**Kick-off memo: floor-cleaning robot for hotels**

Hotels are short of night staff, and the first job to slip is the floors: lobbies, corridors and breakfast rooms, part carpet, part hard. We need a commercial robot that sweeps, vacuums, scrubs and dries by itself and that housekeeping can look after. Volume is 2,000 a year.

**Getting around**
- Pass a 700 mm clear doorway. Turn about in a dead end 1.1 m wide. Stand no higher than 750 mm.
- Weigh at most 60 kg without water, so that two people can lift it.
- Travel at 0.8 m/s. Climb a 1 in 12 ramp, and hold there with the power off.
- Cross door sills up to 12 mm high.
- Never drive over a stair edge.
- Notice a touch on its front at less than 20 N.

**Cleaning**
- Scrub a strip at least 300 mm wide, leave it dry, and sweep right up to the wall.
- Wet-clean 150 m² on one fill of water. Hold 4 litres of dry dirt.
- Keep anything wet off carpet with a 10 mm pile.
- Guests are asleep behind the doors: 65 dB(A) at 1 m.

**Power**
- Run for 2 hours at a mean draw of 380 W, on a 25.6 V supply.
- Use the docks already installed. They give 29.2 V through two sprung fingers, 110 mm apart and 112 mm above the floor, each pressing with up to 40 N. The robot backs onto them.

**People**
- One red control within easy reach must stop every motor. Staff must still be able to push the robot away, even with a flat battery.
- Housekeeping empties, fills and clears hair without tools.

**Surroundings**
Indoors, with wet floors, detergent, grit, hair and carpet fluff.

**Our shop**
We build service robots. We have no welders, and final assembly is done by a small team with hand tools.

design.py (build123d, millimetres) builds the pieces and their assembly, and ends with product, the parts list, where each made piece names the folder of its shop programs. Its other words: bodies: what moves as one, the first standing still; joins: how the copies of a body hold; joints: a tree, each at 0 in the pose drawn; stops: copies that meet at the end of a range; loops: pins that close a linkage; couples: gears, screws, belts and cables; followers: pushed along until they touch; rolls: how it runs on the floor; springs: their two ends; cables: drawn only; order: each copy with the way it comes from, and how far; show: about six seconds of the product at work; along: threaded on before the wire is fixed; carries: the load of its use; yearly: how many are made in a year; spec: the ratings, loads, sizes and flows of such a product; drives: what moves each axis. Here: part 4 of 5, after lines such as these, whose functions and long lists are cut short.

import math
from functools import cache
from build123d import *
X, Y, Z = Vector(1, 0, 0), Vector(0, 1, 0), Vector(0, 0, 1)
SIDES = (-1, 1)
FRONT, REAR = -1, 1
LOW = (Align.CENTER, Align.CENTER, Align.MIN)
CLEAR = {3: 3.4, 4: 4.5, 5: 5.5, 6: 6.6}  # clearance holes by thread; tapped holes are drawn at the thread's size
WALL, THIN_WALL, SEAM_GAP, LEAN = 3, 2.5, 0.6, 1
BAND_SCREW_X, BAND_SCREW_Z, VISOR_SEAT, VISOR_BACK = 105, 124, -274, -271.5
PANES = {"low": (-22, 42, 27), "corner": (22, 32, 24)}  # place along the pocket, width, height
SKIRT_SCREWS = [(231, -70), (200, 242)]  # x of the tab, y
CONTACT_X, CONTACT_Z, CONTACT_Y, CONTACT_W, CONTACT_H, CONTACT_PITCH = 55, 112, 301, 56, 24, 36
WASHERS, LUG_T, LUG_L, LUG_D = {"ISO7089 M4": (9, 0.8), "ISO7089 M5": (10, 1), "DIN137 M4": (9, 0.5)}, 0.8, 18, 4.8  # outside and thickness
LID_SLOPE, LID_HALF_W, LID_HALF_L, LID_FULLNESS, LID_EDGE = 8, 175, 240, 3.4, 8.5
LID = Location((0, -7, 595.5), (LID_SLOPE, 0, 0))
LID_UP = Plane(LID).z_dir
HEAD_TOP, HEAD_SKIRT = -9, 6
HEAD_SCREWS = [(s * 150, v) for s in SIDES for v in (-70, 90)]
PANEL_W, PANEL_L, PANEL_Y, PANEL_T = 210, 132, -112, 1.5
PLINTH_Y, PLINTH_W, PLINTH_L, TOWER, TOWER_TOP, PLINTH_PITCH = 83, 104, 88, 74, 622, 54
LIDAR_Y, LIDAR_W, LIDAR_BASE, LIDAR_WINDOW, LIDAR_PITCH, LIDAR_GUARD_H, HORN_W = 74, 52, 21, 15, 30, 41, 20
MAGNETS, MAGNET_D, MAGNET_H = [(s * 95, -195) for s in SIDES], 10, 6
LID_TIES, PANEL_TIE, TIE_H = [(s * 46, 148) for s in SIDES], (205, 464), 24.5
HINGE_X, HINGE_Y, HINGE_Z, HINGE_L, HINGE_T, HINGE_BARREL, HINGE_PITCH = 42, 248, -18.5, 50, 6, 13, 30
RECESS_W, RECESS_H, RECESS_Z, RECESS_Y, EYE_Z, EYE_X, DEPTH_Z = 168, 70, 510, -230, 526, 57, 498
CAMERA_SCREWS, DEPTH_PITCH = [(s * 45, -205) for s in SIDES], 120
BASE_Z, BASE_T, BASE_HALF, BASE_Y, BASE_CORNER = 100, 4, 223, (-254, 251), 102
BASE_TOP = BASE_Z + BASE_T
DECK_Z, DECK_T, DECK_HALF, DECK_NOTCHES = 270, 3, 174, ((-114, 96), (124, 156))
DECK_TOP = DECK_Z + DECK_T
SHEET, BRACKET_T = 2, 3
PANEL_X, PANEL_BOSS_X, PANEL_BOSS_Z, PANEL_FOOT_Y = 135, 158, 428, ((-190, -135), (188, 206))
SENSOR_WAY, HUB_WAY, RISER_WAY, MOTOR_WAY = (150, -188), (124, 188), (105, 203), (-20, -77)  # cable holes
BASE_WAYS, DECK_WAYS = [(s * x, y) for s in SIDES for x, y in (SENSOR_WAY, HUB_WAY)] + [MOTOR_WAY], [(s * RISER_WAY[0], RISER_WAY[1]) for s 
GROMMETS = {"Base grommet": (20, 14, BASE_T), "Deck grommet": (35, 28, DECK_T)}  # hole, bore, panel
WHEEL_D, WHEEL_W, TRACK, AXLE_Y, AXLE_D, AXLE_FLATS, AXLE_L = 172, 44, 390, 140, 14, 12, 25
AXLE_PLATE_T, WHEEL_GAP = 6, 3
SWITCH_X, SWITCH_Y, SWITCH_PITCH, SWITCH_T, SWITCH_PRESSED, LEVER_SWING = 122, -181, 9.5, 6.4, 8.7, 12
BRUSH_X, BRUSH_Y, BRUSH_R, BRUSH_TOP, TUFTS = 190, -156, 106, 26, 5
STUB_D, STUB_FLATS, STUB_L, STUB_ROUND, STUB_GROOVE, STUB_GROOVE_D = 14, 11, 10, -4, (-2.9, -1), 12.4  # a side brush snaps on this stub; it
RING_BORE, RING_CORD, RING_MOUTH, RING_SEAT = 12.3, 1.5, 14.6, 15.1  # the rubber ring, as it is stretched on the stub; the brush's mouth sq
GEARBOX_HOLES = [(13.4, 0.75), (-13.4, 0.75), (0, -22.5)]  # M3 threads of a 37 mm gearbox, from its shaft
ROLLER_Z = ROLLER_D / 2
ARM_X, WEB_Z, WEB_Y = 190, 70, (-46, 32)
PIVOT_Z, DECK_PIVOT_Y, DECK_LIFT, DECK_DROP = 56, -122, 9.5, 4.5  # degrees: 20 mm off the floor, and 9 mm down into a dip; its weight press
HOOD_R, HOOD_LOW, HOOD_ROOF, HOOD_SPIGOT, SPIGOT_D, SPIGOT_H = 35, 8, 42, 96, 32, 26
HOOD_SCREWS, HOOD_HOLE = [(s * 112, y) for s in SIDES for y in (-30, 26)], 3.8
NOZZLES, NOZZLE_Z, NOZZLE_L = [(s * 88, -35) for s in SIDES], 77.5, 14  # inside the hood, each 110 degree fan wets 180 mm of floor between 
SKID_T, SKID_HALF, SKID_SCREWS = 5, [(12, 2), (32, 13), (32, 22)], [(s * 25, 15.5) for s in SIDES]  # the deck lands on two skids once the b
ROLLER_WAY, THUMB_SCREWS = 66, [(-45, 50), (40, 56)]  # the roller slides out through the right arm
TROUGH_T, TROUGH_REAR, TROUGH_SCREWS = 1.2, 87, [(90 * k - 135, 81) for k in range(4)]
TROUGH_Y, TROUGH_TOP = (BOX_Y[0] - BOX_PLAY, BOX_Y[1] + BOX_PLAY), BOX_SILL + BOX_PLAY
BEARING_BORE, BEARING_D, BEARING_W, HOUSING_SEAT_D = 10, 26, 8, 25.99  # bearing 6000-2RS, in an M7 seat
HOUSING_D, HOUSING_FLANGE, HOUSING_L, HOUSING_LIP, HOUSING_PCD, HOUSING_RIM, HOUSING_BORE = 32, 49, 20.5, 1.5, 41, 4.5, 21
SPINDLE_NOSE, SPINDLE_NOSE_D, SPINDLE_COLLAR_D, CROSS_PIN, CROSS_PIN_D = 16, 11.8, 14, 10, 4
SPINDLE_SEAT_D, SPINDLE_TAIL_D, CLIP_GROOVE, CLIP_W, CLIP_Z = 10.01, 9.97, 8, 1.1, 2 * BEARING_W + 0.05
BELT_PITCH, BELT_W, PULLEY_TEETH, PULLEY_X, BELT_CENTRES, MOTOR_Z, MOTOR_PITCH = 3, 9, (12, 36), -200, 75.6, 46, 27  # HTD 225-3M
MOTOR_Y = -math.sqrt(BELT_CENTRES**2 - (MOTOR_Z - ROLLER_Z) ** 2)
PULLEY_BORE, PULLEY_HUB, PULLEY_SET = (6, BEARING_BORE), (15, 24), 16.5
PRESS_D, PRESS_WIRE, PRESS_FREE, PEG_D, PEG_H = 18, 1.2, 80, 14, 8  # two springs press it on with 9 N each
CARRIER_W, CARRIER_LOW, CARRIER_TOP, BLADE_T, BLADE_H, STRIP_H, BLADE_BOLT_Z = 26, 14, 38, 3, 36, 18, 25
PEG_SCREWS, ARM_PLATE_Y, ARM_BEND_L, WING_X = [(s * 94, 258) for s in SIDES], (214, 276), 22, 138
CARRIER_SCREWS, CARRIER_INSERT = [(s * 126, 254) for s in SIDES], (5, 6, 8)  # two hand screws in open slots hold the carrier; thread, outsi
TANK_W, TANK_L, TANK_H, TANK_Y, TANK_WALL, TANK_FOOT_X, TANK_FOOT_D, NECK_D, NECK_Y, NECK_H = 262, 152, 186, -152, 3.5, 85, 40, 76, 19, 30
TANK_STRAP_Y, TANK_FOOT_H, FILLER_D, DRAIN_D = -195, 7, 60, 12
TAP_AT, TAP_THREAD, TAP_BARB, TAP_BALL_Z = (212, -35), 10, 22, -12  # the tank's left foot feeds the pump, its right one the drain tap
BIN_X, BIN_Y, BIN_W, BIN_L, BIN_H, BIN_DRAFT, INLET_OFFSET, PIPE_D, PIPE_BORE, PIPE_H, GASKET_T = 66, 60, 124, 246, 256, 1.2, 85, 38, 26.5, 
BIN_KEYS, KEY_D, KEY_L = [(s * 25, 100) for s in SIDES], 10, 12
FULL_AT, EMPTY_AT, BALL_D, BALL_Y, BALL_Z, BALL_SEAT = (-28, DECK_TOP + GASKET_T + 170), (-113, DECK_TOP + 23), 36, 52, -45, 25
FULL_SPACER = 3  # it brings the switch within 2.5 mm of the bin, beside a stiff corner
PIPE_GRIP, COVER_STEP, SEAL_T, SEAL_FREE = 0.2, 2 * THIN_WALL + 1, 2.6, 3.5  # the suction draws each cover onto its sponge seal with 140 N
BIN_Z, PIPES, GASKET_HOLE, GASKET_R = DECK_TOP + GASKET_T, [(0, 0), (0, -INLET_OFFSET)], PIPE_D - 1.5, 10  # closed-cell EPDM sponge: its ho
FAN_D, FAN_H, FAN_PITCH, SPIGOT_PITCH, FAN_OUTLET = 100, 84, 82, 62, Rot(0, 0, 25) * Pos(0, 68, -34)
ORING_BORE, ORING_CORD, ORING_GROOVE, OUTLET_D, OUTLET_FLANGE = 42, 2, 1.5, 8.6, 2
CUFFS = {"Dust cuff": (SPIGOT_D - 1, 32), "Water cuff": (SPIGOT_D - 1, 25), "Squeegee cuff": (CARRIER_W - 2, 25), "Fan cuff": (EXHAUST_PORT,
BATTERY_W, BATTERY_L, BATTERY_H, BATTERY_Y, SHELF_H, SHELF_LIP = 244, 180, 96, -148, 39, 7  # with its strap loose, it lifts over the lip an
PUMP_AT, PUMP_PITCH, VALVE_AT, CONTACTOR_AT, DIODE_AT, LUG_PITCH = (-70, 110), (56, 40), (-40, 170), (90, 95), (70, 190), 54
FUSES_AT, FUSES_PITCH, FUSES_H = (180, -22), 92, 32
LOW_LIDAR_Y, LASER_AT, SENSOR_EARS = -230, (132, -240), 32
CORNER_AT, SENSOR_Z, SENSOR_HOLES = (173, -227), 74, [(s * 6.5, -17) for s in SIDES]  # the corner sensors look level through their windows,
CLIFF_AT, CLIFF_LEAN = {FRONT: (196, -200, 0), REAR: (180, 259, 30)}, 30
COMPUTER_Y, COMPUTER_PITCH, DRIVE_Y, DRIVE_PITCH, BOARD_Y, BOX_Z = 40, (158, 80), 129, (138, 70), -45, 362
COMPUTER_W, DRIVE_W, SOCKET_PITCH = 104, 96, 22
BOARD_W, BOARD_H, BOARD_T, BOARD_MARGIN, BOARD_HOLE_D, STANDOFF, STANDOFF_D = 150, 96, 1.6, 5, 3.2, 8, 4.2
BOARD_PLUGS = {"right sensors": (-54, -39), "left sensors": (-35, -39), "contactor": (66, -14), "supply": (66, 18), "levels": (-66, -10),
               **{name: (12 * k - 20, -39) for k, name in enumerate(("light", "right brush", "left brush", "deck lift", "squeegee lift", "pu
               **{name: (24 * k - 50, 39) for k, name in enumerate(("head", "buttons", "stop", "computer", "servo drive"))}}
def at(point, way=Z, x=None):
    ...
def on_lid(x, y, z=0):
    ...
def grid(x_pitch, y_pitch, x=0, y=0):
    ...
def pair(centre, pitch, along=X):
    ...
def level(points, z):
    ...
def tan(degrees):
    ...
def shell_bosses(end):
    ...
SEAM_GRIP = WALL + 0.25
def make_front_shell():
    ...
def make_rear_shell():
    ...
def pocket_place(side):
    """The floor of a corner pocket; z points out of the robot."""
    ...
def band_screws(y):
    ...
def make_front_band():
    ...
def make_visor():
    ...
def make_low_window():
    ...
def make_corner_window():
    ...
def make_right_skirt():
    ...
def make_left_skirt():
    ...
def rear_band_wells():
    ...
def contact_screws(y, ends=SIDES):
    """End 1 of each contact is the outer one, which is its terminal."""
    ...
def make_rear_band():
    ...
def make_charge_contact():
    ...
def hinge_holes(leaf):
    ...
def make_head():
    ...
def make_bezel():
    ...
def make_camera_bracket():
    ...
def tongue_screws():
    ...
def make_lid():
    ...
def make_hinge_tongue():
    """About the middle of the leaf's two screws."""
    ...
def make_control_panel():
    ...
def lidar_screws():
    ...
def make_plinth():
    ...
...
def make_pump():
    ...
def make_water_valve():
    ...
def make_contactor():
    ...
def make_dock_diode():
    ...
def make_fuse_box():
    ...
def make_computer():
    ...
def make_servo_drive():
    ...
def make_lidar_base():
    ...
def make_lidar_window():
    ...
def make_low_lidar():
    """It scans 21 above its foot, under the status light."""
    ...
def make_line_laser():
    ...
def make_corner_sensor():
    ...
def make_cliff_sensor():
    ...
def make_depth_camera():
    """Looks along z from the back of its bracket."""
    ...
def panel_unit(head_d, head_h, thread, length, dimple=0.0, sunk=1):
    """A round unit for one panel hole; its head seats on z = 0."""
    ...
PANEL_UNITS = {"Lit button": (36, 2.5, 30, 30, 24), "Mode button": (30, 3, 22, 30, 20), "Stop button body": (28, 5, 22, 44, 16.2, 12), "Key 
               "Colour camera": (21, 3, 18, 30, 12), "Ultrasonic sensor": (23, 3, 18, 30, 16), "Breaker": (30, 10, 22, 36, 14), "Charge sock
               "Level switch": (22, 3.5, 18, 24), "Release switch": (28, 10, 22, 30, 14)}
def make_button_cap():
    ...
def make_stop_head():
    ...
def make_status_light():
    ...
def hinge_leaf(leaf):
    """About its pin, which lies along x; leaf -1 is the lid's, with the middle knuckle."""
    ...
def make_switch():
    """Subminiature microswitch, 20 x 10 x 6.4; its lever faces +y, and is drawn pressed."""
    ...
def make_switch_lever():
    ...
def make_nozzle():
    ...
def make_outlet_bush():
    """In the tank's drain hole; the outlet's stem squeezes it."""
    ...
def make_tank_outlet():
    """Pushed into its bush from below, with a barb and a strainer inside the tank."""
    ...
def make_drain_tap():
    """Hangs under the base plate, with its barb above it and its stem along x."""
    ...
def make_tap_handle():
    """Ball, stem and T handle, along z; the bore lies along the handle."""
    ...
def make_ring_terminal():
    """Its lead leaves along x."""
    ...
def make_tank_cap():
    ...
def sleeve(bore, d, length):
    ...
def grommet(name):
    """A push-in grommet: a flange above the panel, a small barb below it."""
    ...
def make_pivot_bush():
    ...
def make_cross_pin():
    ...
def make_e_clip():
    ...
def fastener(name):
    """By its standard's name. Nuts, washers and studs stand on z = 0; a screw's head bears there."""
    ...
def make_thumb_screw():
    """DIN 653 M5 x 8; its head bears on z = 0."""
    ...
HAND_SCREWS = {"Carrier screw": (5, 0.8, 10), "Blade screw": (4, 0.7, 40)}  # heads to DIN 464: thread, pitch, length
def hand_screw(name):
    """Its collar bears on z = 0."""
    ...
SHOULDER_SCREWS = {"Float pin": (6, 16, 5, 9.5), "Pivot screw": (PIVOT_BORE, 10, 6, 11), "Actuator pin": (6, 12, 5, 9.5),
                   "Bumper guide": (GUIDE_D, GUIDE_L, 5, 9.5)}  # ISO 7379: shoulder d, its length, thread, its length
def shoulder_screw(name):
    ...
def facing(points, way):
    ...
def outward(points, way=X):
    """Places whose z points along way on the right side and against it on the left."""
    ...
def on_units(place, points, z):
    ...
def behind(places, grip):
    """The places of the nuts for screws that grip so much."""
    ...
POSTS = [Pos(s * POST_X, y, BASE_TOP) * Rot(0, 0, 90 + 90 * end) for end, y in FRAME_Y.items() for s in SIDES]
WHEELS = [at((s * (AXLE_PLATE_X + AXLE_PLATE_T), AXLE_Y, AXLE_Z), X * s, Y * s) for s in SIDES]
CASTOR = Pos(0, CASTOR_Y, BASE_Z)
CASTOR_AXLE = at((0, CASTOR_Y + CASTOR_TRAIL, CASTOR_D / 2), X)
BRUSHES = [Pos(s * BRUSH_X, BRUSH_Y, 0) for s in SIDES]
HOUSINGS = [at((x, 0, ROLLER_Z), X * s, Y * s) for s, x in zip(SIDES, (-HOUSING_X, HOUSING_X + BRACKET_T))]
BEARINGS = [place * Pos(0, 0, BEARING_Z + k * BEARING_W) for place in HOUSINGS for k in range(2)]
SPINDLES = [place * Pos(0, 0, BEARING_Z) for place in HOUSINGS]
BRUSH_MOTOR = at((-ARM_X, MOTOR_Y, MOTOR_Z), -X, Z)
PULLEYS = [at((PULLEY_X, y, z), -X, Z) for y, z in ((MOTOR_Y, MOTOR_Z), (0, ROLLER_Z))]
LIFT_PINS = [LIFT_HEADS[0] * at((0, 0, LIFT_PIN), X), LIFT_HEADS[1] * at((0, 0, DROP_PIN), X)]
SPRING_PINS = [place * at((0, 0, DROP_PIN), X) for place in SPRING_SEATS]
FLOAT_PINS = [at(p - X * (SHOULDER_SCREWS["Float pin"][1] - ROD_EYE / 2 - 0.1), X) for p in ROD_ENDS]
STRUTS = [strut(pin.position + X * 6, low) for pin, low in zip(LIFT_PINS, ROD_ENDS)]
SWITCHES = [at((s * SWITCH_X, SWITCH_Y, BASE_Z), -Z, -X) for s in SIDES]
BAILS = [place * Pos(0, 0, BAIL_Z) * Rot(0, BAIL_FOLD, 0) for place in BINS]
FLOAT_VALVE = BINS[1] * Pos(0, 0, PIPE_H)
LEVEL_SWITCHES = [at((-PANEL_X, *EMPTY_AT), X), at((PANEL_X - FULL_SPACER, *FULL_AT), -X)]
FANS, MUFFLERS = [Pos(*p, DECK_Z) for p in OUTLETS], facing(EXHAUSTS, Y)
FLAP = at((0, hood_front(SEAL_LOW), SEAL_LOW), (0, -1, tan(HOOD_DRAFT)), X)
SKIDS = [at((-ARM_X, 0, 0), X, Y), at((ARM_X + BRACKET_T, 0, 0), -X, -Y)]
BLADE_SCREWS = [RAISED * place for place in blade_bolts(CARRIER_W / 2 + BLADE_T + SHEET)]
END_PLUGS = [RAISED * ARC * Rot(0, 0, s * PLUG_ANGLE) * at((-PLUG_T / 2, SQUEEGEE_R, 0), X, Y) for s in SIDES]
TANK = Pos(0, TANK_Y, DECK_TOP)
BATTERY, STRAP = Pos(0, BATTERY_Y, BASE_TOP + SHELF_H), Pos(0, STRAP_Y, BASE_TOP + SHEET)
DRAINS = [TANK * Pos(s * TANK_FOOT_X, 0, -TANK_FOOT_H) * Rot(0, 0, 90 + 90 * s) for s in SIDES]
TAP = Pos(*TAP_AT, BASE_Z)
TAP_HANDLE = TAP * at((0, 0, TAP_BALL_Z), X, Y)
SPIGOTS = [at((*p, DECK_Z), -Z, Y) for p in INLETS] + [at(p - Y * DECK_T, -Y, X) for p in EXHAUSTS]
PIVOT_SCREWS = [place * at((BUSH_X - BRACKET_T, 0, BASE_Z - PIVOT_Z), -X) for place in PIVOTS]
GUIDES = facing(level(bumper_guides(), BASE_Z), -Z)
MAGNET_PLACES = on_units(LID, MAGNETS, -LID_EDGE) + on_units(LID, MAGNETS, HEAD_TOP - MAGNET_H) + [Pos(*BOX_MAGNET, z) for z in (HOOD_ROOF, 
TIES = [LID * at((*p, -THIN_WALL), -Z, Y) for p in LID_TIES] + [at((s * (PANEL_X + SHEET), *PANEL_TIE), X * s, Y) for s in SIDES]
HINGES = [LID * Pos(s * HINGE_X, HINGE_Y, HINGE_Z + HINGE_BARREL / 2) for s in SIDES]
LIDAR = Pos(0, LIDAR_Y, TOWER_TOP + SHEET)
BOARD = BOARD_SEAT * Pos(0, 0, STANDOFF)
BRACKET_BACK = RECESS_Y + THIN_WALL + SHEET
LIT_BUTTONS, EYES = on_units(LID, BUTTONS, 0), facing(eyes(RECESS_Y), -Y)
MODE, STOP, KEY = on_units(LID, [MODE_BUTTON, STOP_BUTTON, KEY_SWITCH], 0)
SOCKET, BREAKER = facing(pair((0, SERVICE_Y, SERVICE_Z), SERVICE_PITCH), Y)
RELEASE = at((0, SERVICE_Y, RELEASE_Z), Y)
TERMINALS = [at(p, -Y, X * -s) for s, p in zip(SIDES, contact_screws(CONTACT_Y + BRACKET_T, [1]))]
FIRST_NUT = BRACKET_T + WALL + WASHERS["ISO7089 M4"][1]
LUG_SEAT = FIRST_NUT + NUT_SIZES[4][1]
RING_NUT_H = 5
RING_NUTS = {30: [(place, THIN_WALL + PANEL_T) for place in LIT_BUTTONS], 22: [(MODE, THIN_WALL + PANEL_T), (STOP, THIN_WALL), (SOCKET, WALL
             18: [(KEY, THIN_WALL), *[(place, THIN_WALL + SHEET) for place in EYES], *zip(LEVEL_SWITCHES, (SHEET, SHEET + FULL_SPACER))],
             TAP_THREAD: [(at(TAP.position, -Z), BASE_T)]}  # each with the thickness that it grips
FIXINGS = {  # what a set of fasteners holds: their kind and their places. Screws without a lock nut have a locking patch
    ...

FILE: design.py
    "electronics": ("ISO7380 M4x8", on_units(COMPUTER, grid(*COMPUTER_PITCH), 3) + on_units(SERVO_DRIVE, grid(*DRIVE_PITCH), 3)),
    "board": ("ISO7380 M3x6", on_units(BOARD, BOARD_HOLES, BOARD_T)),
    "hood": ("TAPPING 3.5x13", facing(level(HOOD_SCREWS, WEB_Z + BRACKET_T), Z)),
    "deck lug": ("HARD_STUD M4x12", facing(level(bracket_feet([DECK_LUG]), WEB_Z), Z)),
    "housings": ("ISO7380 M3x8", [p for place in HOUSINGS for p in on_units(place, housing_holes(), HOUSING_L)]),
    "brush motor": ("ISO7380 M4x8", on_units(BRUSH_MOTOR, grid(MOTOR_PITCH, MOTOR_PITCH), BRACKET_T)),
    "belt cover": ("ISO7380 M3x6", facing(cover_screws(BRACKET_T), -X)),
    "pulleys": ("ISO4026 M4x5", [place * at((seat + 5, 0, PULLEY_SET), X) for place, seat in zip(PULLEYS, (2.5, SPINDLE_TAIL_D / 2))]),
    "trough": ("TAPPING 3.5x13", facing(level(TROUGH_SCREWS, TROUGH_TOP - TROUGH_T), -Z)),
    "skids": ("ISO7380 M3x8", [p for place in SKIDS for p in on_units(place, SKID_SCREWS, SKID_T)]),
    "nozzle nuts": ("ISO4035 M6", facing(level(NOZZLES, WEB_Z + BRACKET_T), Z)),  # they lock the nozzles once the fans lie along the roller
    "low pegs": ("HARD_STUD M4x18", on_units(RAISED, PEG_SCREWS, CARRIER_TOP)),
    "blade nuts": ("HARD_CLINCH M4", behind(BLADE_SCREWS, CARRIER_W + 2 * (BLADE_T + SHEET))),
    "exhausts": ("STUD M4x12", facing(EXHAUST_SCREWS, -Y)),
    "bin keys": ("TAPPING 4.2x22", [place * Pos(0, 0, KEY_L) for place in KEYS]),
    "arm lug": ("HARD_STUD M4x12", [RAISED * Pos(p) for p in level(bracket_feet([ARM_LUG]), CARRIER_TOP)]),
    "visor": ("ISO7380 M4x16", facing(band_screws(VISOR_SEAT), -Y)),
    "rear covers": ("ISO7380 M5x8", facing([p + Y * WALL for p in shell_bosses(REAR) + rear_band_wells()], Y)),
    "skirts": ("ISO7380 M5x10", outward([(s * (x + WALL), y, BAND_SCREW_Z) for s in SIDES for x, y in SKIRT_SCREWS])),
    "contacts": ("STUD M4x12", facing(contact_screws(CONTACT_Y + BRACKET_T, [-1]), -Y)),
    "terminals": ("STUD M4x18", TERMINALS),
    **{tag: (kind, [place * Pos(0, 0, z) for place in TERMINALS])
       for tag, kind, z in (("band washers", "ISO7089 M4", BRACKET_T + WALL), ("band nuts", "ISO4032 M4", FIRST_NUT), ("spring washers", "DIN137 M4", LUG_SEAT + LUG_T))},
    "head": ("ISO7380 M4x8", on_units(LID, HEAD_SCREWS, HEAD_TOP)),
    "camera bracket": ("ISO7380 M4x8", on_units(LID, CAMERA_SCREWS, HEAD_TOP)),
    "depth camera": ("STUD M3x12", facing(pair((0, BRACKET_BACK - SHEET, DEPTH_Z), DEPTH_PITCH), Y)),
    "lidar": ("ISO7380 M3x10", facing(lidar_screws(), -Z)),
    "plinth": ("TAPPING 2.9x9.5", [LID * at((*p, -THIN_WALL), -Z) for p in grid(PLINTH_PITCH, PLINTH_PITCH, 0, PLINTH_Y)]),
    "lid leaves": ("ISO7380 M4x16", [LID * at((*p, HINGE_Z), -Z) for p in hinge_holes(-1)]),
    "tongues": ("ISO7380 M4x10", [LID * at((*p, HINGE_Z + HINGE_T), -Z) for p in tongue_screws()]),
    "head leaves": ("ISO7380 M4x12", on_units(LID, hinge_holes(1), HINGE_Z + HINGE_T)),
}
BOTH_PANELS, ALL_POSTS = ["Left panel-1", "Right panel-1"], [f"Post-{k}" for k in range(1, 5)]
CLINCHED = {  # screws that go into clinch nuts: their grip, and the sheets that share the nuts
    "post feet": (BASE_T + SHEET, ALL_POSTS), "post tops": (DECK_T + SHEET, ALL_POSTS), "panels": (SHEET + DECK_T, ["Upper deck-1"]), "skirts": (WALL + BASE_T, ["Base plate-1"]),
    "rear covers": (WALL + SHEET, ["Post-3", "Left panel-1", "Post-4", "Right panel-1", "Post-3", "Post-4"]), "electronics": (3 + SHEET, BOTH_PANELS), "head": (WALL + SHEET, BOTH_PANELS),
    "braces": (DECK_T + BRACKET_T, ["Brace-1", "Brace-2"]), "rail heads": (2 * SHEET, BOTH_PANELS), "seams": (SEAM_GRIP + SHEET, ["Seam rail-1", "Seam rail-2"]),
    "tank strap": (2 * SHEET, ["Tank strap-1"]), "camera bracket": (WALL + SHEET, ["Camera bracket-1"])}
STUDDED = {  # clinch studs: the grip under their lock nuts, and the sheets that share them
    "castor": (BASE_T + 2.5, ["Base plate-1"]), "under deck": (DECK_T + 3, ["Upper deck-1"]), "deck lug": (2 * BRACKET_T, ["Deck frame-1"]), "arm lug": (2 * BRACKET_T, ["Squeegee arm-1"]),
    "contacts": (BRACKET_T + WALL, ["Charge contact-1", "Charge contact-2"]), "depth camera": (SHEET + 4, ["Camera bracket-1"]), "exhausts": (DECK_T + WALL, ["Upper deck-1"]),
    "terminals": (LUG_SEAT + LUG_T + WASHERS["DIN137 M4"][1], ["Charge contact-1", "Charge contact-2"]), "low pegs": (BRACKET_T + PEG_H, ["Squeegee arm-1"])}
for tag, (grip, _) in (CLINCHED | STUDDED).items():
    kind, places = FIXINGS[tag]
    size = kind.split()[1].split("x")[0]
    FIXINGS[f"{tag} nuts"] = (f"CLINCH {size}", behind(places, grip)) if tag in CLINCHED else (f"ISO10511 {size}", [place * Pos(0, 0, grip) for place in places])
FASTENER_WORD = {"ISO7380": "Screw", "TAPPING": "Tapping screw", "ISO4762": "Cap screw", "ISO4026": "Set screw", "STUD": "Stud", "CLINCH": "Clinch nut", "ISO10511": "Lock nut", "ISO4032": "Nut", "NYLON": "Washer", "ISO7089": "Washer",
                 "ISO4035": "Thin nut", "DIN137": "Spring washer", "HARD_STUD": "Hardened stud", "HARD_CLINCH": "Hardened clinch nut"}


def fastener_piece(kind):
    standard, size = kind.split()
    return f"{FASTENER_WORD[standard]} {size}"


def copies(shape, places):
    return [place * shape for place in places]


def fasteners(kind):
    return copies(fastener(kind), [place for name, places in FIXINGS.values() if name == kind for place in places])


def ring_nuts(thread):
    return copies(sleeve(thread, thread + 7, RING_NUT_H), [place * Pos(0, 0, -grip - RING_NUT_H) for place, grip in RING_NUTS[thread]])


if __name__ == "__main__":
    unit = {name: panel_unit(*sizes) for name, sizes in PANEL_UNITS.items()}
    assembly = Compound(children=[
        make_front_shell(),  # Front shell-1
        make_rear_shell(),  # Rear shell-1
        make_front_band(),  # Front band-1
        make_rear_band(),  # Rear band-1
        make_left_skirt(),  # Left skirt-1
        make_right_skirt(),  # Right skirt-1
        make_visor(),  # Visor-1
        make_status_light(),  # Status light-1
        *copies(make_low_window(), [pocket_place(s) * Pos(s * PANES["low"][0], 0, 0) * Rot(0, 0, 90 - 90 * s) for s in SIDES]),  # Low window
        *copies(make_corner_window(), [pocket_place(s) * Pos(s * PANES["corner"][0], 0, 0) for s in SIDES]),  # Corner window
        *copies(make_charge_contact(), [at(p, Y, X) for p in pair((0, CONTACT_Y, CONTACT_Z), 2 * CONTACT_X)]),  # Charge contact
        *copies(make_ring_terminal(), [place * Pos(0, 0, LUG_SEAT) for place in TERMINALS]),  # Ring terminal
        RELEASE * unit["Release switch"],  # Release switch-1
        BREAKER * unit["Breaker"],  # Breaker-1
        SOCKET * unit["Charge socket"],  # Charge socket-1
        LID * make_head(),  # Head-1
        make_bezel(),  # Bezel-1
        make_camera_bracket(),  # Camera bracket-1
        EYES[0] * unit["Lamp"],  # Lamp-1
        EYES[1] * unit["Colour camera"],  # Colour camera-1
        EYES[2] * unit["Ultrasonic sensor"],  # Ultrasonic sensor-1
        at((0, BRACKET_BACK, DEPTH_Z), -Y, X) * make_depth_camera(),  # Depth camera-1
        LID * make_lid(),  # Lid-1
        LID * Pos(0, 0, -PANEL_T) * make_control_panel(),  # Control panel-1
        *copies(unit["Lit button"], LIT_BUTTONS),  # Lit button
        *copies(make_button_cap(), LIT_BUTTONS),  # Button cap
        MODE * unit["Mode button"],  # Mode button-1
        STOP * unit["Stop button body"],  # Stop button body-1
        STOP * make_stop_head(),  # Stop button head-1
        KEY * unit["Key switch"],  # Key switch-1
        *ring_nuts(30),  # Ring nut M30
        *ring_nuts(22),  # Ring nut M22
        *ring_nuts(18),  # Ring nut M18
        LID * make_plinth(),  # Plinth-1
        Pos(0, LIDAR_Y, TOWER_TOP) * make_lidar_guard(),  # Lidar guard-1
        LIDAR * make_lidar_base(),  # Lidar base-1
        LIDAR * Pos(0, 0, LIDAR_BASE) * make_lidar_window(),  # Lidar window-1
        *copies(hinge_leaf(1), HINGES),  # Fixed leaf
        *copies(hinge_leaf(-1), HINGES),  # Moving leaf
        *copies(make_hinge_tongue(), [LID * Pos(s * HINGE_X, HINGE_Y - HINGE_PITCH / 2, HINGE_Z + HINGE_T) for s in SIDES]),  # Hinge tongue
        *copies(sleeve(4, 5, -6), on_units(LID, hinge_holes(-1) + tongue_screws(), 6 - LID_EDGE) + on_units(LID, hinge_holes(1), HINGE_Z)),  # Insert
        *copies(Cylinder(MAGNET_D / 2, MAGNET_H, align=LOW), MAGNET_PLACES),  # Magnet
        *copies(make_tie_mount(), TIES),  # Tie mount
        make_bumper(),  # Bumper-1
        make_bumper_nose(),  # Bumper nose-1
        *copies(shoulder_screw("Bumper guide"), GUIDES),  # Bumper guide
        *copies(make_bumper_spring(), SPRING_PINS),  # Bumper spring
        *copies(make_switch(), SWITCHES),  # Bumper switch
        *copies(make_switch_lever(), SWITCHES),  # Switch lever
        make_base_plate(),  # Base plate-1
        *copies(grommet("Base grommet"), facing(level(BASE_WAYS, BASE_Z), Z)),  # Base grommet
        *copies(grommet("Deck grommet"), facing(level(DECK_WAYS, DECK_Z), Z)),  # Deck grommet
        *copies(make_post(), POSTS),  # Post
        *copies(make_brace(), [Pos(0, AXLE_Y, 0) * Rot(0, 0, 90 - 90 * s) for s in SIDES]),  # Brace
        *copies(make_seam_rail(), [Rot(0, 0, 90 - 90 * s) for s in SIDES]),  # Seam rail
        make_upper_deck(),  # Upper deck-1
        make_left_panel(),  # Left panel-1
        make_right_panel(),  # Right panel-1
        *copies(make_axle_plate(), [place * Pos(0, 0, -AXLE_PLATE_T) for place in WHEELS]),  # Axle plate
        *copies(make_hub_stator(), WHEELS),  # Hub stator
        *copies(make_hub_rotor(), WHEELS),  # Hub rotor
        *copies(make_hub_tyre(), WHEELS),  # Tyre
        *copies(make_tyre_wiper(), [Pos(s * TRACK / 2, 0, BASE_TOP) for s in SIDES]),  # Tyre wiper
        *copies(make_wiper_strip(), [Pos(s * TRACK / 2, 0, BASE_TOP + SHEET) for s in SIDES]),  # Wiper strip
        CASTOR * make_castor_plate(),  # Castor plate-1
        CASTOR * make_castor_fork(),  # Castor fork-1
        CASTOR_AXLE * make_castor_wheel(),  # Castor wheel-1
        *copies(make_gear_motor(), GEARMOTORS),  # Gear motor
        *copies(make_gear_motor_shaft(), GEARMOTORS),  # Gear motor shaft
        *copies(make_hair_sleeve(), [place * Pos(0, 0, BASE_T) for place in GEARMOTORS]),  # Hair sleeve
        *copies(make_brush_hub(), [place * Pos(0, 0, BRUSH_TOP) for place in BRUSHES]),  # Brush hub
        *copies(Torus((RING_BORE + RING_CORD) / 2, RING_CORD / 2), [place * Pos(0, 0, BRUSH_TOP + sum(STUB_GROOVE) / 2) for place in BRUSHES]),  # Brush ring
        *copies(make_side_brush(), [place * Rot(0, 0, 90 + 90 * s) for place, s in zip(BRUSHES, SIDES)]),  # Side brush
        *copies(make_pivot_bracket(), PIVOTS),  # Pivot bracket
        *copies(make_pivot_bush(), [place * at((0, 0, BASE_Z - PIVOT_Z), X) for place in PIVOTS]),  # Pivot bush
        *copies(shoulder_screw("Pivot screw"), PIVOT_SCREWS),  # Pivot screw
        LIFT_HEADS[0] * make_lift_bracket(),  # Lift bracket-1
        *copies(make_drop_bracket(), [*SPRING_SEATS, LIFT_HEADS[1]]),  # Drop bracket
        *copies(make_float_bracket(), LUGS),  # Float bracket
        *copies(shoulder_screw("Float pin"), FLOAT_PINS),  # Float pin
        *copies(shoulder_screw("Actuator pin"), LIFT_PINS),  # Actuator pin
        *copies(make_actuator_case(), [case for case, _ in STRUTS]),  # Actuator case
        *copies(make_actuator_rod(), [ram for _, ram in STRUTS]),  # Actuator rod
        make_deck_frame(),  # Deck frame-1
        make_brush_hood(),  # Brush hood-1
        FLAP * make_hood_flap(),  # Hood flap-1
        make_box_trough(),  # Box trough-1
        *copies(make_skid(), SKIDS),  # Skid
        make_debris_box(),  # Debris box-1
        make_ramp(),  # Ramp-1
        at((ARM_X + BRACKET_T, 0, 0), X, Y) * make_idler_plate(),  # Idler plate-1
        *copies(make_thumb_screw(), facing([(ARM_X + 2 * BRACKET_T, *p) for p in THUMB_SCREWS], X)),  # Thumb screw
        *copies(make_nozzle(), facing(level(NOZZLES, NOZZLE_Z), Z)),  # Nozzle
        at((0, 0, ROLLER_Z), X, Y) * make_roller(),  # Roller-1
        *copies(make_bearing_housing(), HOUSINGS),  # Bearing housing
        *copies(sleeve(15.7, BEARING_D, BEARING_W), BEARINGS),  # Outer ring
        *copies(sleeve(BEARING_BORE, 15.1, BEARING_W), BEARINGS),  # Inner ring
        SPINDLES[0] * make_drive_spindle(),  # Drive spindle-1
        SPINDLES[1] * make_idler_spindle(),  # Idler spindle-1
        *copies(make_e_clip(), [place * Pos(0, 0, CLIP_Z + 0.05) for place in SPINDLES]),  # E-clip
        SPINDLES[0] * at((-12, 0, -CROSS_PIN), X) * make_cross_pin(),  # Cross pin-1
        BRUSH_MOTOR * make_brush_motor(),  # Brush motor-1
        BRUSH_MOTOR * make_brush_motor_shaft(),  # Brush motor shaft-1
        PULLEYS[0] * make_motor_pulley(),  # Motor pulley-1
        PULLEYS[1] * make_roller_pulley(),  # Roller pulley-1
        at((PULLEY_X - 6.35, MOTOR_Y, MOTOR_Z), -X, (0, -MOTOR_Y, ROLLER_Z - MOTOR_Z)) * make_belt(),  # Belt-1
        make_belt_cover(),  # Belt cover-1
        RAISED * make_squeegee_arm(),  # Squeegee arm-1
        RAISED * make_squeegee_carrier(),  # Squeegee carrier-1
        RAISED * make_front_blade(),  # Front blade-1
        RAISED * make_rear_blade(),  # Rear blade-1
        RAISED * make_front_strip(),  # Front strip-1
        RAISED * make_rear_strip(),  # Rear strip-1
        *copies(hand_screw("Blade screw"), BLADE_SCREWS),  # Blade screw
        *copies(hand_screw("Carrier screw"), on_units(RAISED, CARRIER_SCREWS, CARRIER_TOP + BRACKET_T)),  # Carrier screw
        *copies(sleeve(*CARRIER_INSERT[:2], -CARRIER_INSERT[2]), on_units(RAISED, CARRIER_SCREWS, CARRIER_TOP)),  # Carrier insert
        *copies(make_end_plug(), END_PLUGS),  # End plug
        *copies(sleeve(4.5, PEG_D, PEG_H), LOW_PEGS + TOP_PEGS),  # Spring peg
        *copies(make_squeegee_spring(), TOP_PEGS),  # Squeegee spring
        Pos(0, 0, BASE_TOP) * make_battery_tray(),  # Battery tray-1
        BATTERY * make_battery(),  # Battery-1
        STRAP * make_battery_strap(),  # Battery strap-1
        *copies(make_battery_pad(), on_units(STRAP, [(s * (BATTERY_W / 2 - 20), 0) for s in SIDES], STRAP_H)),  # Battery pad
        Pos(*FUSES_AT, BASE_TOP) * make_fuse_box(),  # Fuse box-1
        Pos(*PUMP_AT, BASE_TOP) * make_pump(),  # Pump-1
        Pos(*VALVE_AT, BASE_TOP) * Rot(0, 0, 90) * make_water_valve(),  # Water valve-1
        Pos(*CONTACTOR_AT, BASE_TOP) * make_contactor(),  # Contactor-1
        Pos(*DIODE_AT, BASE_TOP) * make_dock_diode(),  # Dock diode-1
        Pos(0, LOW_LIDAR_Y, BASE_TOP) * make_low_lidar(),  # Flat lidar-1
        *copies(make_line_laser(), LASERS),  # Line laser
        *copies(make_corner_sensor(), CORNERS),  # Corner sensor
        *copies(make_cliff_sensor(), CLIFFS),  # Cliff sensor
        *copies(make_fan(), FANS),  # Fan
        *copies(make_muffler(), MUFFLERS),  # Muffler
        *copies(make_hose_spigot(), SPIGOTS),  # Hose spigot
        *copies(Torus((ORING_BORE + ORING_CORD) / 2, ORING_CORD / 2), [place * Pos(0, 0, ORING_GROOVE / 2) for place in SPIGOTS]),  # O-ring
        *copies(cuff("Dust cuff"), [SPIGOTS[0] * Pos(0, 0, SPIGOT_H), Pos(-BIN_X, 0, HOOD_SPIGOT), *(place * Pos(0, 0, SPIGOT_H) for place in SPIGOTS[2:])]),  # Dust cuff
        *copies(cuff("Fan cuff"), [place * FAN_OUTLET * at((0, 0, 0), Y) for place in FANS]),  # Fan cuff
        SPIGOTS[1] * Pos(0, 0, SPIGOT_H) * cuff("Water cuff"),  # Water cuff-1
        RAISED * Pos(*SQUEEGEE_SPIGOT, CARRIER_TOP + 28) * cuff("Squeegee cuff"),  # Squeegee cuff-1
        TANK * make_clean_tank(),  # Clean tank-1
        *copies(make_outlet_bush(), DRAINS),  # Outlet bush
        *copies(make_tank_outlet(), [place * Pos(0, 0, -OUTLET_FLANGE) for place in DRAINS]),  # Tank outlet
        TAP * make_drain_tap(),  # Drain tap-1
        TAP_HANDLE * make_tap_handle(),  # Tap handle-1
        *ring_nuts(TAP_THREAD),  # Ring nut M10
        TANK * Pos(0, NECK_Y, TANK_H + NECK_H) * make_tank_cap(),  # Tank cap-1
        Pos(0, TANK_STRAP_Y, DECK_TOP + TANK_H) * make_tank_strap(),  # Tank strap-1
        *copies(make_bin_gasket(), [place * Pos(0, 0, -GASKET_T) for place in BINS]),  # Bin gasket
        *copies(make_bin(), BINS),  # Bin
        *copies(make_bin_cover(), [place * Pos(0, 0, BIN_H + SEAL_T) for place in BINS]),  # Bin cover
        *copies(make_cover_seal(), [place * Pos(0, 0, BIN_H + SEAL_T) for place in BINS]),  # Cover seal
        BINS[0] * Pos(0, 0, PIPE_H) * make_filter(),  # Filter-1
        FLOAT_VALVE * make_float_valve(),  # Float valve-1
        FLOAT_VALVE * Pos(0, BALL_Y, BALL_Z) * make_float_ball(),  # Float ball-1
        BINS[1] * Pos(*PIPES[1], PIPE_H) * make_inlet_elbow(),  # Inlet elbow-1
        *copies(make_bail(), BAILS),  # Bail

        *copies(sleeve(CLEAR[4], KEY_D, KEY_L), KEYS),  # Bin key
        LEVEL_SWITCHES[1] * sleeve(19, 30, -FULL_SPACER),  # Switch spacer-1
        *copies(unit["Level switch"], LEVEL_SWITCHES),  # Level switch
        COMPUTER * make_computer(),  # Computer-1
        SERVO_DRIVE * make_servo_drive(),  # Servo drive-1
        *copies(sleeve(3, STANDOFF_D, STANDOFF + SHEET), on_units(BOARD_SEAT, BOARD_HOLES, -SHEET)),  # Standoff
        BOARD * make_control_board(),  # Control board-1
        *fasteners("ISO4762 M2x10"),  # Cap screw M2x10
        *fasteners("ISO4762 M5x10"),  # Cap screw M5x10
        *fasteners("ISO4026 M4x5"),  # Set screw M4x5
        *fasteners("ISO7380 M3x6"),  # Screw M3x6
        *fasteners("ISO7380 M3x8"),  # Screw M3x8
        *fasteners("ISO7380 M3x10"),  # Screw M3x10
        *fasteners("ISO7380 M4x8"),  # Screw M4x8
        *fasteners("ISO7380 M4x10"),  # Screw M4x10
        *fasteners("ISO7380 M4x12"),  # Screw M4x12
        *fasteners("ISO7380 M4x16"),  # Screw M4x16
        *fasteners("ISO7380 M5x8"),  # Screw M5x8
        *fasteners("ISO7380 M5x10"),  # Screw M5x10
        *fasteners("ISO7380 M6x14"),  # Screw M6x14
        *fasteners("TAPPING 2.9x9.5"),  # Tapping screw 2.9x9.5
        *fasteners("TAPPING 3.5x13"),  # Tapping screw 3.5x13
        *fasteners("TAPPING 4.2x22"),  # Tapping screw 4.2x22
        *fasteners("STUD M3x12"),  # Stud M3x12
        *fasteners("STUD M4x12"),  # Stud M4x12
        *fasteners("STUD M4x18"),  # Stud M4x18
        *fasteners("STUD M6x16"),  # Stud M6x16
        *fasteners("CLINCH M4"),  # Clinch nut M4
        *fasteners("CLINCH M5"),  # Clinch nut M5
        *fasteners("HARD_STUD M4x12"),  # Hardened stud M4x12
        *fasteners("HARD_STUD M4x18"),  # Hardened stud M4x18
        *fasteners("HARD_CLINCH M4"),  # Hardened clinch nut M4
        *fasteners("ISO10511 M3"),  # Lock nut M3
        *fasteners("ISO10511 M4"),  # Lock nut M4
        *fasteners("ISO10511 M5"),  # Lock nut M5
        *fasteners("ISO10511 M6"),  # Lock nut M6
        *fasteners("ISO10511 M14x1.5"),  # Lock nut M14x1.5
        *fasteners("ISO4035 M6"),  # Thin nut M6
        *fasteners("ISO4032 M4"),  # Nut M4
        *fasteners("ISO4032 M5"),  # Nut M5
        *fasteners("NYLON M6"),  # Washer M6
        *fasteners("DIN137 M4"),  # Spring washer M4
        *fasteners("ISO7089 M4"),  # Washer M4
        *fasteners("ISO7089 M5"),  # Washer M5
    ])


# ---------------------------------------------------------------- the product
def made(name, material, finish, **more):
    return {name: {"folder": name.lower().replace(" ", "_"), "material": material, "finish": finish, **more}}


def bought(name, what, material, finish, grams, *threads, **more):
    return {name: {"bought": what, "material": material, "finish": finish, "grams": grams, **({"threads": list(threads)} if threads else {}), **more}}


def thread(male, d, pitch, start, end):
    return {"male": male, "d": d, "pitch": pitch, "from": list(start), "to": list(end)}


def tapped(d, pitch, points, depth):
    return [thread(False, d, pitch, (*p, 0), (*p, depth)) for p in points]


def panel_piece(name, what, material, finish, grams):
    _, _, d, length, *_ = PANEL_UNITS[name]
    return bought(name, what, material, finish, grams, thread(True, d, 1, (0, 0, 0), (0, 0, 8 - length)))


def each(piece, *numbers):
    return [f"{piece}-{k}" for k in numbers or (1,)]


def ones(*pieces):
    return [f"{piece}-1" for piece in pieces]


def fixed(*tags):
    """The copies' names of these sets of fasteners."""
    names = []
    for tag in tags:
        kind, places = FIXINGS[tag]
        before = sum(len(FIXINGS[other][1]) for other in list(FIXINGS)[:list(FIXINGS).index(tag)] if FIXINGS[other][0] == kind)
        names += each(fastener_piece(kind), *range(before + 1, before + len(places) + 1))
    return names


def put(names, way=None, travel=40):
    return {"put": names, **({"from": list(way), "travel": travel} if way else {})}


def steered(names, *moves):
    return {"put": names, "path": [list(move) for move in moves]}


def drive_in(*tags, only=slice(None)):
    """A step for each direction that these screws or nuts come from."""
    ways = {}
    for tag in tags:
        kind, places = FIXINGS[tag]
        size = kind.split()[1].lstrip("M").split("x")
        reach = float(size[0]) + 8 if "nuts" in tag else float(size[1]) + 4
        for name, place in list(zip(fixed(tag), places))[only]:
            ways.setdefault((tuple(round(v, 5) for v in Plane(place).z_dir), reach), []).append(name)
    return [put(names, way, reach) for (way, reach), names in ways.items()]


def pressed_in():
    """Each clinch nut and stud with its sheet and the way that it comes from."""
    for tag, (_, sheets) in (CLINCHED | STUDDED).items():
        tag, sign = (f"{tag} nuts", 1) if tag in CLINCHED else (tag, -1)
        places = FIXINGS[tag][1]
        for k, (name, place) in enumerate(zip(fixed(tag), places)):
            yield name, sheets[k * len(sheets) // len(places)], tuple(round(v * sign, 5) for v in Plane(place).z_dir)


def group(name, steps, way, travel):
    """Built aside, and brought in along way; or by two moves, if travel is one too."""
    return [{"group": name, "steps": steps}, steered([f"@{name}"], way, travel) if isinstance(travel, Vector) else put([f"@{name}"], way, travel)]


def hinge(name, on, moves, point, axis, **more):
    return {"name": name, "type": "hinge", "on": on, "moves": moves, "at": list(point), "axis": list(axis), **more}


def cable(d, *route, finish="black rubber"):
    """From corner to corner, each bent round; a body's name in the route says what the corners after it are fast to."""
    body, corners = "chassis", []
    for item in route:
        if isinstance(item, str):
            body = item
        else:
            corners.append((body, Vector(item)))
    legs = [b - a for (_, a), (_, b) in zip(corners, corners[1:])]
    turns = [0, *(tan(a.get_angle(b) / 2) for a, b in zip(legs, legs[1:])), 0]
    room = [leg.length / max(a + b, 0.01) for leg, a, b in zip(legs, turns, turns[1:])]
    through = [(*corners[0], legs[0])]
    for k, (body, p) in enumerate(corners[1:-1], 1):
        back = turns[k] * min(4.5 * d, room[k - 1], room[k])
        for leg, side in ((legs[k - 1], -1), (legs[k], 1)):
            through.append((body, p + leg.normalized() * side * back, leg))
    through.append((*corners[-1], legs[-1]))
    kept = [a for a, b in zip(through, through[1:]) if (a[1] - b[1]).length > 0.5 or a is through[0]] + through[-1:]
    return {"d": d, "finish": finish, "through": [[body, list(p), list(way.normalized())] for body, p, way in kept]}


def plug(name, x, along=0.0):
    """A board's plug, and the corner straight out from it at x."""
    u, v = BOARD_PLUGS[name]
    start = (BOARD * Pos(u + along, v, BOARD_T)).position
    return start, Vector(x, start.Y, start.Z)


def dropped(name, x, z, along=0.0):
    """Out of a board's plug and straight up or down to z."""
    start, corner = plug(name, x, along)
    return start, corner, Vector(x, start.Y, z)


def socket(unit, k, edge, z):
    """Into a socket of the computer or the servo drive, from the height z."""
    end = (unit * Pos(k * SOCKET_PITCH, edge * ((COMPUTER_W if unit is COMPUTER else DRIVE_W) / 2 + 4), 13)).position
    return Vector(end.X, end.Y, z), end


def fuse(side, k, z):
    """Into a socket of the fuse box, from the height z."""
    x, y = FUSES_AT[0] + 12 * side, FUSES_AT[1] + 16 * k
    return (x, y, z), (x, y, BASE_TOP + FUSES_H)


def tied(s, dz=0.0):
    """Round the rear edge of a side panel and through the tie on it."""
    x, (y, z) = s * (PANEL_X + SHEET + TIE_H), PANEL_TIE
    return (s * 122, 258, z + dz), (x, 258, z + dz), (x, y - 30, z + dz)


def lid_tie(k, along):
    return on_lid(LID_TIES[k][0], LID_TIES[k][1] + along, -THIN_WALL - TIE_H)


def sensor_leads(hand, s):
    """Bumper switch, corner sensor and both cliff sensors of one side, to the board."""
    (x, y), front, rear = SENSOR_WAY, CLIFF_AT[FRONT], CLIFFS[2 + (s > 0)]
    ends = (((x - 4, y), 88, [(SWITCH_X + 16, SWITCH_Y + 2, BASE_Z - 4), (SWITCH_X + 10, SWITCH_Y + 2, BASE_Z - 4)]),
            ((x + 4, y), 82, [(CORNER_AT[0], y, 82), (CORNER_AT[0], CORNER_AT[1] + 10, 82)]),
            ((x, y + 4), 82, [(x + 16, y + 16, 82), (front[0], y + 16, 82), (front[0], front[1] + 10, 82)]))
    leads = []
    for k, ((u, v), z, end) in enumerate(ends):
        start = dropped(f"{hand} sensors", 176, DUCT_Z if s < 0 else 219 - 4 * k, 3.2 * (k - 1.5))
        across = [(-u, start[0].Y, DUCT_Z)] if s < 0 else []
        leads.append(cable(3, *start, *across, (s * u, v, 204 - 4 * k), (s * u, v, z), *[(s * p[0], *p[1:]) for p in end]))
    start, (u, v) = dropped(f"{hand} sensors", 176, DUCT_Z - 4, 4.8), (HUB_WAY[0] + 2, HUB_WAY[1] - 5)
    return [*leads, cable(3, *start, (s * 144, start[0].Y, DUCT_Z - 4), (s * 144, v, DUCT_Z - 4), (s * u, v, 215), (s * u, v, 88), *[(rear * Pos(0, back, 12)).position for back in (-24, -10)])]


def terminal(k):
    """Out of a dock contact's ring terminal, and forward."""
    return [(TERMINALS[k] * Pos(LUG_L + along, 0, LUG_SEAT + 2 + ahead)).position for along, ahead in ((0, 0), (13, 0), (13, 26))]


def laser_lead(s, k):
    """A line laser's USB lead to the computer."""
    x, y = s * (SENSOR_WAY[0] - 1), SENSOR_WAY[1] - 4
    return cable(3, (s * LASER_AT[0], LASER_AT[1] + 10, 78), (s * LASER_AT[0], LASER_AT[1] + 24, 78), (x, y, 76), (x, y, 250), *([(-150, y, 250)] if s > 0 else []), *socket(COMPUTER, k, -1, 250), finish=BLUE)


def exhaust(k, out, back):
    """From a fan's cuff to the cuff at its muffler; it leaves each straight for so far."""
    mouth, spigot = FANS[k] * FAN_OUTLET, SPIGOTS[2 + k]
    return cable(CUFFS["Fan cuff"][1], *[(mouth * Pos(0, y, 0)).position for y in (2, out)], *[(spigot * Pos(0, 0, SPIGOT_H + z)).position for z in (back, 2)], finish=GREY_HOSE)


def under_lid(point, depth, drop):
    """The tail of a unit in the lid, and the corner below it."""
    return on_lid(*point, -depth), on_lid(*point, -depth - drop)


def beside(point, dx):
    return point[0] + dx, point[1]


SATIN, GLOSS, BLACK, GREY, STEEL, STAINLESS = "#23262f plastic", "#101012 paint", "#1c1c1e plastic", "dark grey plastic", "mild steel S235", "stainless steel 304"
SPRING_STAINLESS = "stainless spring steel 301"
HUB_MOTOR = "servo hub motor 172 mm, 24 V 200 W, 7 N m, peak 18 N m, encoder 4096, spring-applied brake 8 N m with release screw, IP65"
CASTOR_UNIT = "non-marking swivel castor 75 mm, 100 high, plate for four M6, 75 kg"
GEAR_MOTOR = "side brush gear motor, 37 mm gearbox, 24 V 1 A, 100 rpm, 0.35 N m"
BRUSH_DRIVE = "brushless motor 57 mm with Hall sensors and driver, 24 V 100 W, 3000 rpm, 0.32 N m, IP65, with shaft seal and potted lead"
ACTUATOR = "electric linear actuator 24 V, 200 N, 10 mm/s, stroke 25, self-locking, with end switches"
FLOAT_UNIT, BEARING_UNIT = "float shut-off valve with elbow, ball cage and hollow 36 mm ball", "sealed stainless ball bearing S6000-2RS, clearance C3, 10 x 26 x 8"
TOP_LIDAR, STOP_UNIT = "3D lidar 360 deg, 24 V 6 W", "low-profile emergency stop button M22, 40 mm head, 2 NC"
LIT_UNIT, HINGE_UNIT = "panel push button 30 mm, momentary, ring lit blue 24 V", "torque hinge 50 x 50, 2 N m, for M4"
SWITCH_UNIT, TAP_UNIT = "sealed microswitch IP67 with lever and leads, 20 x 10, 2 A", "mini ball valve with T handle, M10 x 1 bulkhead thread and barb for 6 mm hose"
UP, ALONG_SQUEEGEE, SQUEEGEE_UP = LID_UP, Plane(RAISED).y_dir, Plane(RAISED).z_dir
STANDOFFS = each("Standoff", *range(1, len(BOARD_HOLES) + 1))
LID_INSERTS, HEAD_INSERTS = each("Insert", *range(1, 7)), each("Insert", *range(7, 11))
HANDS = (("left", 1, -1), ("right", 2, 1))  # name, copy, side

PIECES = {
    **made("Front shell", "ABS", SATIN), **made("Rear shell", "ABS", SATIN), **made("Front band", "ABS", BLACK), **made("Rear band", "ABS", BLACK),
    **made("Left skirt", "ABS", BLACK), **made("Right skirt", "ABS", BLACK), **made("Visor", "PC", "#060608 plastic"), **made("Bumper", "ABS", BLACK), **made("Bumper nose", "foam", "dark grey foam"),
    **made("Head", "PC-ABS", GLOSS), **made("Lid", "PC-ABS", GLOSS), **made("Plinth", "PC-ABS", BLACK), **made("Bezel", "ABS", "#08080a plastic"),
    **made("Low window", "acrylic", "#55534a plastic"), **made("Corner window", "acrylic", "#3a3935 plastic"), **made("Control panel", "acrylic", "#18181b plastic"),
    **made("Charge contact", "brass C260", "nickel"), **made("Lidar guard", STEEL, "black paint"),
    **{k: v for name in ("Base plate", "Post", "Upper deck", "Left panel", "Right panel", "Axle plate", "Pivot bracket", "Lift bracket", "Drop bracket", "Brace", "Seam rail",
                         "Camera bracket", "Battery tray", "Battery strap", "Tank strap", "Hinge tongue")
       for k, v in made(name, STEEL, "zinc steel").items()},
    **{k: v for name in ("Deck frame", "Idler plate", "Box trough", "Float bracket", "Squeegee spring", "Squeegee arm", "Front strip", "Rear strip", "Wiper strip") for k, v in made(name, STAINLESS, "stainless steel").items()},
    **made("Brush hood", "ABS", GREY), **made("Belt cover", "ABS", BLACK), **made("Debris box", "ABS", GREY), **made("Squeegee carrier", "PA6-GF30", BLACK), **made("Hose spigot", "ABS", GREY),
    **made("Bearing housing", "aluminium 6061-T6", "aluminium"), **made("Brush hub", "aluminium 6061-T6", "aluminium"), **made("Hair sleeve", "aluminium 6061-T6", "aluminium"),
    **made("Drive spindle", "stainless steel 303", "stainless steel"), **made("Idler spindle", "stainless steel 303", "stainless steel"),
    **made("Front blade", "rubber NR", "#7a2a20 rubber"), **made("Rear blade", "rubber NR", "#7a2a20 rubber"), **made("Bin gasket", "foam", "dark grey foam"),
    **made("Clean tank", "HDPE", "#dfe6ea plastic"), **made("Bin", "PP", "grey plastic"), **made("Bin cover", "PP", "#2f6fb0 plastic"), **made("Muffler", "foam", "dark grey foam"),
    **made("Hood flap", "rubber EPDM", "black rubber"), **made("Tyre wiper", "rubber EPDM", "black rubber"), **made("Ramp", "rubber EPDM", "black rubber"), **made("End plug", "foam", "dark grey foam"),
    **made("Bail", SPRING_STAINLESS, "stainless steel", flexible=True), **made("Skid", "acetal (POM)", "white plastic"),
    **made("Bumper spring", STAINLESS, "stainless steel"), **made("Control board", "FR4", "green"),
    **bought("Hub stator", HUB_MOTOR, "steel", "steel", 2250, thread(True, AXLE_D, 1.5, (0, 0, -AXLE_L), (0, 0, -1))),
    **bought("Hub rotor", HUB_MOTOR, "aluminium", "black paint", 1150), **bought("Tyre", HUB_MOTOR, "rubber", "dark grey rubber", 350),
    **bought("Castor plate", CASTOR_UNIT, "zinc steel", "zinc steel", 153), **bought("Castor fork", CASTOR_UNIT, "zinc steel", "zinc steel", 194), **bought("Castor wheel", CASTOR_UNIT, "rubber", "dark grey rubber", 87),
    **bought("Gear motor", GEAR_MOTOR, "steel", "zinc steel", 158, *tapped(3, 0.5, GEARBOX_HOLES, -6)), **bought("Gear motor shaft", GEAR_MOTOR, "steel", "steel", 7),
    **bought("Brush motor", BRUSH_DRIVE, "steel", "black paint", 830, *tapped(4, 0.7, grid(MOTOR_PITCH, MOTOR_PITCH), -8)), **bought("Brush motor shaft", BRUSH_DRIVE, "steel", "steel", 19),
    **bought("Actuator case", ACTUATOR, "aluminium", "aluminium", 180), **bought("Actuator rod", ACTUATOR, "stainless steel", "stainless steel", 50),
    **bought("Side brush", "side brush 212 mm, nylon tufts in a moulded disc that snaps on a 14 mm stub with two flats", "nylon", "#26241f plastic", 70),
    **bought("Brush ring", "EPDM O-ring 12 x 1.5", "rubber", "black rubber", 0.1, flexible=True),
    **bought("Roller", "roller brush 64 x 350, nylon tufts in a moulded PP-GF30 core, its length within 0.5", "PP-GF30", "#26241f plastic", 380),
    **{k: v for i, name in enumerate(("Motor pulley", "Roller pulley")) for k, v in bought(
        name, f"timing pulley HTD 3M, {PULLEY_TEETH[i]} teeth, 9 mm belt, bore {PULLEY_BORE[i]}", "aluminium 6061", "aluminium", (6, 35)[i],
        thread(False, 4, 0.7, (PULLEY_BORE[i] / 2, 0, PULLEY_SET), (PULLEY_HUB[i] / 2, 0, PULLEY_SET))).items()},
    **bought("Belt", "timing belt round-tooth 3 mm, 9 wide, endless, 225 long, 75 teeth", "rubber", "black rubber", 5, flexible=True),
    **bought("Pivot bush", "flanged plain bush 8 x 10 x 5.5, flange 15, plastic", "filled pa6 with solid lubricant", "dark grey plastic", 0.37),
    **bought("Nozzle", "fan-jet nozzle 110 deg, 0.15 l/min, M6 with hose barb", "brass", "brass", 5, thread(True, 6, 1, (0, 0, 0), (0, 0, -NOZZLE_L))),
    **bought("Fan", "brushless bypass vacuum fan 24 V 180 W with driver, inlet gasket and outlet spigot", "aluminium", "dark grey plastic", 750),
    **bought("Filter", "HEPA filter cartridge 84 x 108", "PP", "white plastic", 70), **bought("Inlet elbow", "push-on deflector elbow for a 32 mm pipe", "PP", "white plastic", 16),
    **bought("Float valve", FLOAT_UNIT, "PP", "white plastic", 50), **bought("Float ball", FLOAT_UNIT, "PP", "red plastic", 6),
    **bought("Spring peg", "nylon round spacer M4 x 8, plain, outside 14", "PA6", "white plastic", 1.3),
    **bought("Thumb screw", "knurled thumb screw DIN 653 M5 x 8", "stainless steel", "stainless steel", 11, thread(True, 5, 0.8, (0, 0, 0), (0, 0, -8))),
    **bought("Dock diode", "potted blocking diode module 20 A 100 V", "PA6", "black plastic", 40),
    **panel_piece("Level switch", "capacitive level switch M18, range 8 mm, senses through a plastic wall, 5 V, open collector", "PBT", "orange plastic", 15),
    **{k: v for name, (hole, bore, t) in GROMMETS.items() for k, v in bought(
        name, f"push-in rubber grommet for a {hole} mm hole, {hole} x {bore}, {t} mm panel", "rubber", "black rubber", hole // 7, flexible=True).items()},
    **bought("Cover seal", "EPDM sponge sealing ring 3 x 3.5, endless", "foam", "dark grey foam", 2), **bought("Battery pad", "self-adhesive EPDM sponge pad 30 x 68 x 3", "foam", "dark grey foam", 1),
    **{k: v for name, (spigot, hose) in CUFFS.items() for k, v in bought(name, f"EPDM cuff from a {hose} mm suction hose to a {spigot} mm spigot", "rubber", "dark grey rubber", 9).items()},
    **bought("Outlet bush", "EPDM tank bush for a 12 mm hole", "rubber", "black rubber", 1), **bought("Tie mount", "self-adhesive stand-off mount with cable tie", "PA6", "white plastic", 2),
    **bought("Bin key", "nylon round spacer M4 x 12, plain, outside 10", "PA6", "white plastic", 0.9), **bought("Switch spacer", "nylon washer 19 x 30 x 3", "PA6", "white plastic", 1.4),
    **{k: v for name, (d, pitch, length) in HAND_SCREWS.items() for k, v in bought(
        name, f"knurled thumb screw M{d} x {length}, with collar, head {4 * d}", "stainless steel", "stainless steel", {4: 12, 5: 18}[d], thread(True, d, pitch, (0, 0, 0), (0, 0, -length))).items()},
    **bought("Drain tap", TAP_UNIT, "brass", "nickel", 37, thread(True, TAP_THREAD, 1, (0, 0, 0), (0, 0, 11))), **bought("Tap handle", TAP_UNIT, "aluminium", "red", 5),
    **bought("Ring terminal", "insulated tinned copper cable lug for an M4 stud and 1.5 mm2 wire", "copper", "nickel", 0.83),
    **bought("Fuse box", "sealed blade fuse box 32 V with plug-in terminals, fuses 30, 10, 10, 7.5, 7.5 and 5 A", "PA6", "black plastic", 120),
    **bought("Pump", "diaphragm pump 24 V 6 W, 0.3 l/min", "PA6", "black plastic", 210), **bought("Water valve", "solenoid valve 24 V 4 W, normally shut, two outlets", "PA6", "white plastic", 90),
    **bought("Tank outlet", "barbed tank elbow with strainer, for 6 mm hose", "PP", "white plastic", 5), **bought("Tank cap", "vented filler plug 60 mm", "rubber", "#2f6fb0 plastic", 45),
    **bought("Battery", "lithium iron phosphate battery 25.6 V 30 Ah in a sealed IP65 case, with protection board, thermistor, 60 A main fuse and 15 A charge fuse", "ABS", "#2a4f8f plastic", 7200),
    **bought("Contactor", "sealed DC contactor 50 A, coil 24 V 3 W, with rubber boots over its studs", "PA6", "black plastic", 130),
    **bought("Computer", "fanless navigation computer with Wi-Fi, 4G and inertial unit, 24 V 25 W", "aluminium", "black anodised", 850),
    **bought("Servo drive", "two-channel servo drive 24 V, 2 x 15 A, peak 30 A, CAN, two brake outputs, 24 V brake release input, motor outputs open without supply", "aluminium", "aluminium", 450),
    **bought("Lidar base", TOP_LIDAR, "aluminium", "aluminium", 190, *tapped(3, 0.5, grid(LIDAR_PITCH, LIDAR_PITCH), 6)), **bought("Lidar window", TOP_LIDAR, "PC", "#141850 plastic", 60),
    **bought("Flat lidar", "2D lidar 5 V 1.5 W", "ABS", "black plastic", 60), **bought("Line laser", "line laser obstacle sensor, USB, 5 V 1 W", "ABS", "black plastic", 20),
    **bought("Cliff sensor", "time-of-flight cliff sensor 5 V, range 500 mm, open collector", "ABS", "black plastic", 14), **bought("Depth camera", "depth camera, USB, 5 V 3 W", "aluminium", "#050506 plastic", 95),
    **bought("Corner sensor", "time-of-flight obstacle sensor 5 V, range 500 mm, open collector", "ABS", "black plastic", 14),
    **panel_piece("Release switch", "two-pole latching switch with 2 A thermal breaker, 22 mm", "PA6", "yellow plastic", 30),
    **bought("Status light", "LED light bar 24 V 0.5 W, blue", "PC", "#7fb2ff plastic", 3),
    **bought("Bumper switch", SWITCH_UNIT, "PBT", "black plastic", 2), **bought("Switch lever", SWITCH_UNIT, "stainless steel", "stainless steel", 0.2),
    **panel_piece("Lit button", LIT_UNIT, "PC", "#5aa9ff plastic", 35), **bought("Button cap", LIT_UNIT, "stainless steel", "#30343c paint", 6),
    **panel_piece("Mode button", "stainless push button M22 with 30 mm bezel, momentary, 2 A", "stainless steel", "stainless steel", 30),
    **panel_piece("Stop button body", STOP_UNIT, "PA6", "black plastic", 40), **bought("Stop button head", STOP_UNIT, "PA6", "#e0202c plastic", 14),
    **panel_piece("Key switch", "key switch 18 mm, 2 A", "zinc", "blackened steel", 25), **panel_piece("Lamp", "LED fill lamp M18, 24 V 2 W", "PC", "#efe8d8 plastic", 15),
    **panel_piece("Colour camera", "colour camera M18, USB, 5 V 1 W", "aluminium", "#15201e plastic", 20), **panel_piece("Ultrasonic sensor", "ultrasonic sensor M18, 24 V, open collector", "PBT", "#4a423e plastic", 18),
    **panel_piece("Breaker", "circuit breaker and main switch 40 A DC, 22 mm", "PA6", "red plastic", 45), **panel_piece("Charge socket", "locking charge socket 22 mm, 15 A", "zinc", "zinc steel", 30),
    **{k: v for d in RING_NUTS for k, v in bought(f"Ring nut M{d}", f"knurled fixing ring M{d} x 1", "PA6", "grey plastic", 3, thread(False, d, 1, (0, 0, 0), (0, 0, RING_NUT_H))).items()},
    **bought("Fixed leaf", HINGE_UNIT, "zinc die-cast", "black paint", 70), **bought("Moving leaf", HINGE_UNIT, "zinc die-cast", "black paint", 50),
    **{k: v for name, (d, length, m, reach) in SHOULDER_SCREWS.items() for k, v in bought(
        name, f"shoulder screw {d} x {length}, M{m}, ISO 7379, 12.9, zinc plated", "alloy steel 12.9", "zinc steel", {6: 6, 8: 11}[d], thread(True, m, {5: 0.8, 6: 1}[m], (0, 0, 0), (0, 0, -reach))).items()},
    "O-ring": {"bought": f"ORING {ORING_BORE}x{ORING_CORD}"}, **bought("Outer ring", BEARING_UNIT, "stainless steel", "stainless steel", 13), **bought("Inner ring", BEARING_UNIT, "stainless steel", "stainless steel", 6),
    "E-clip": {"bought": "DIN6799 8"},
    "Cross pin": {"bought": "ISO2338 4x24"}, "Magnet": {"bought": "MAGNET 10x6"}, "Standoff": {"bought": "STANDOFF M3x10"}, "Insert": {"bought": "INSERT M4x6"}, "Carrier insert": {"bought": "INSERT M5x8"},
    **{fastener_piece(kind): {"bought": kind, "finish": {"ISO7380 M4x10": "blackened steel", "ISO7380 M4x16": "blackened steel", "NYLON M6": "white plastic"}.get(kind, "stainless steel")} for kind, _ in FIXINGS.values()},
    # what is clinched into stainless sheet is harder than that sheet
    **{fastener_piece(kind): {"bought": kind.removeprefix("HARD_"), "material": "hardened stainless steel A286", "finish": "stainless steel"} for kind, _ in FIXINGS.values() if kind.startswith("HARD_")},
}
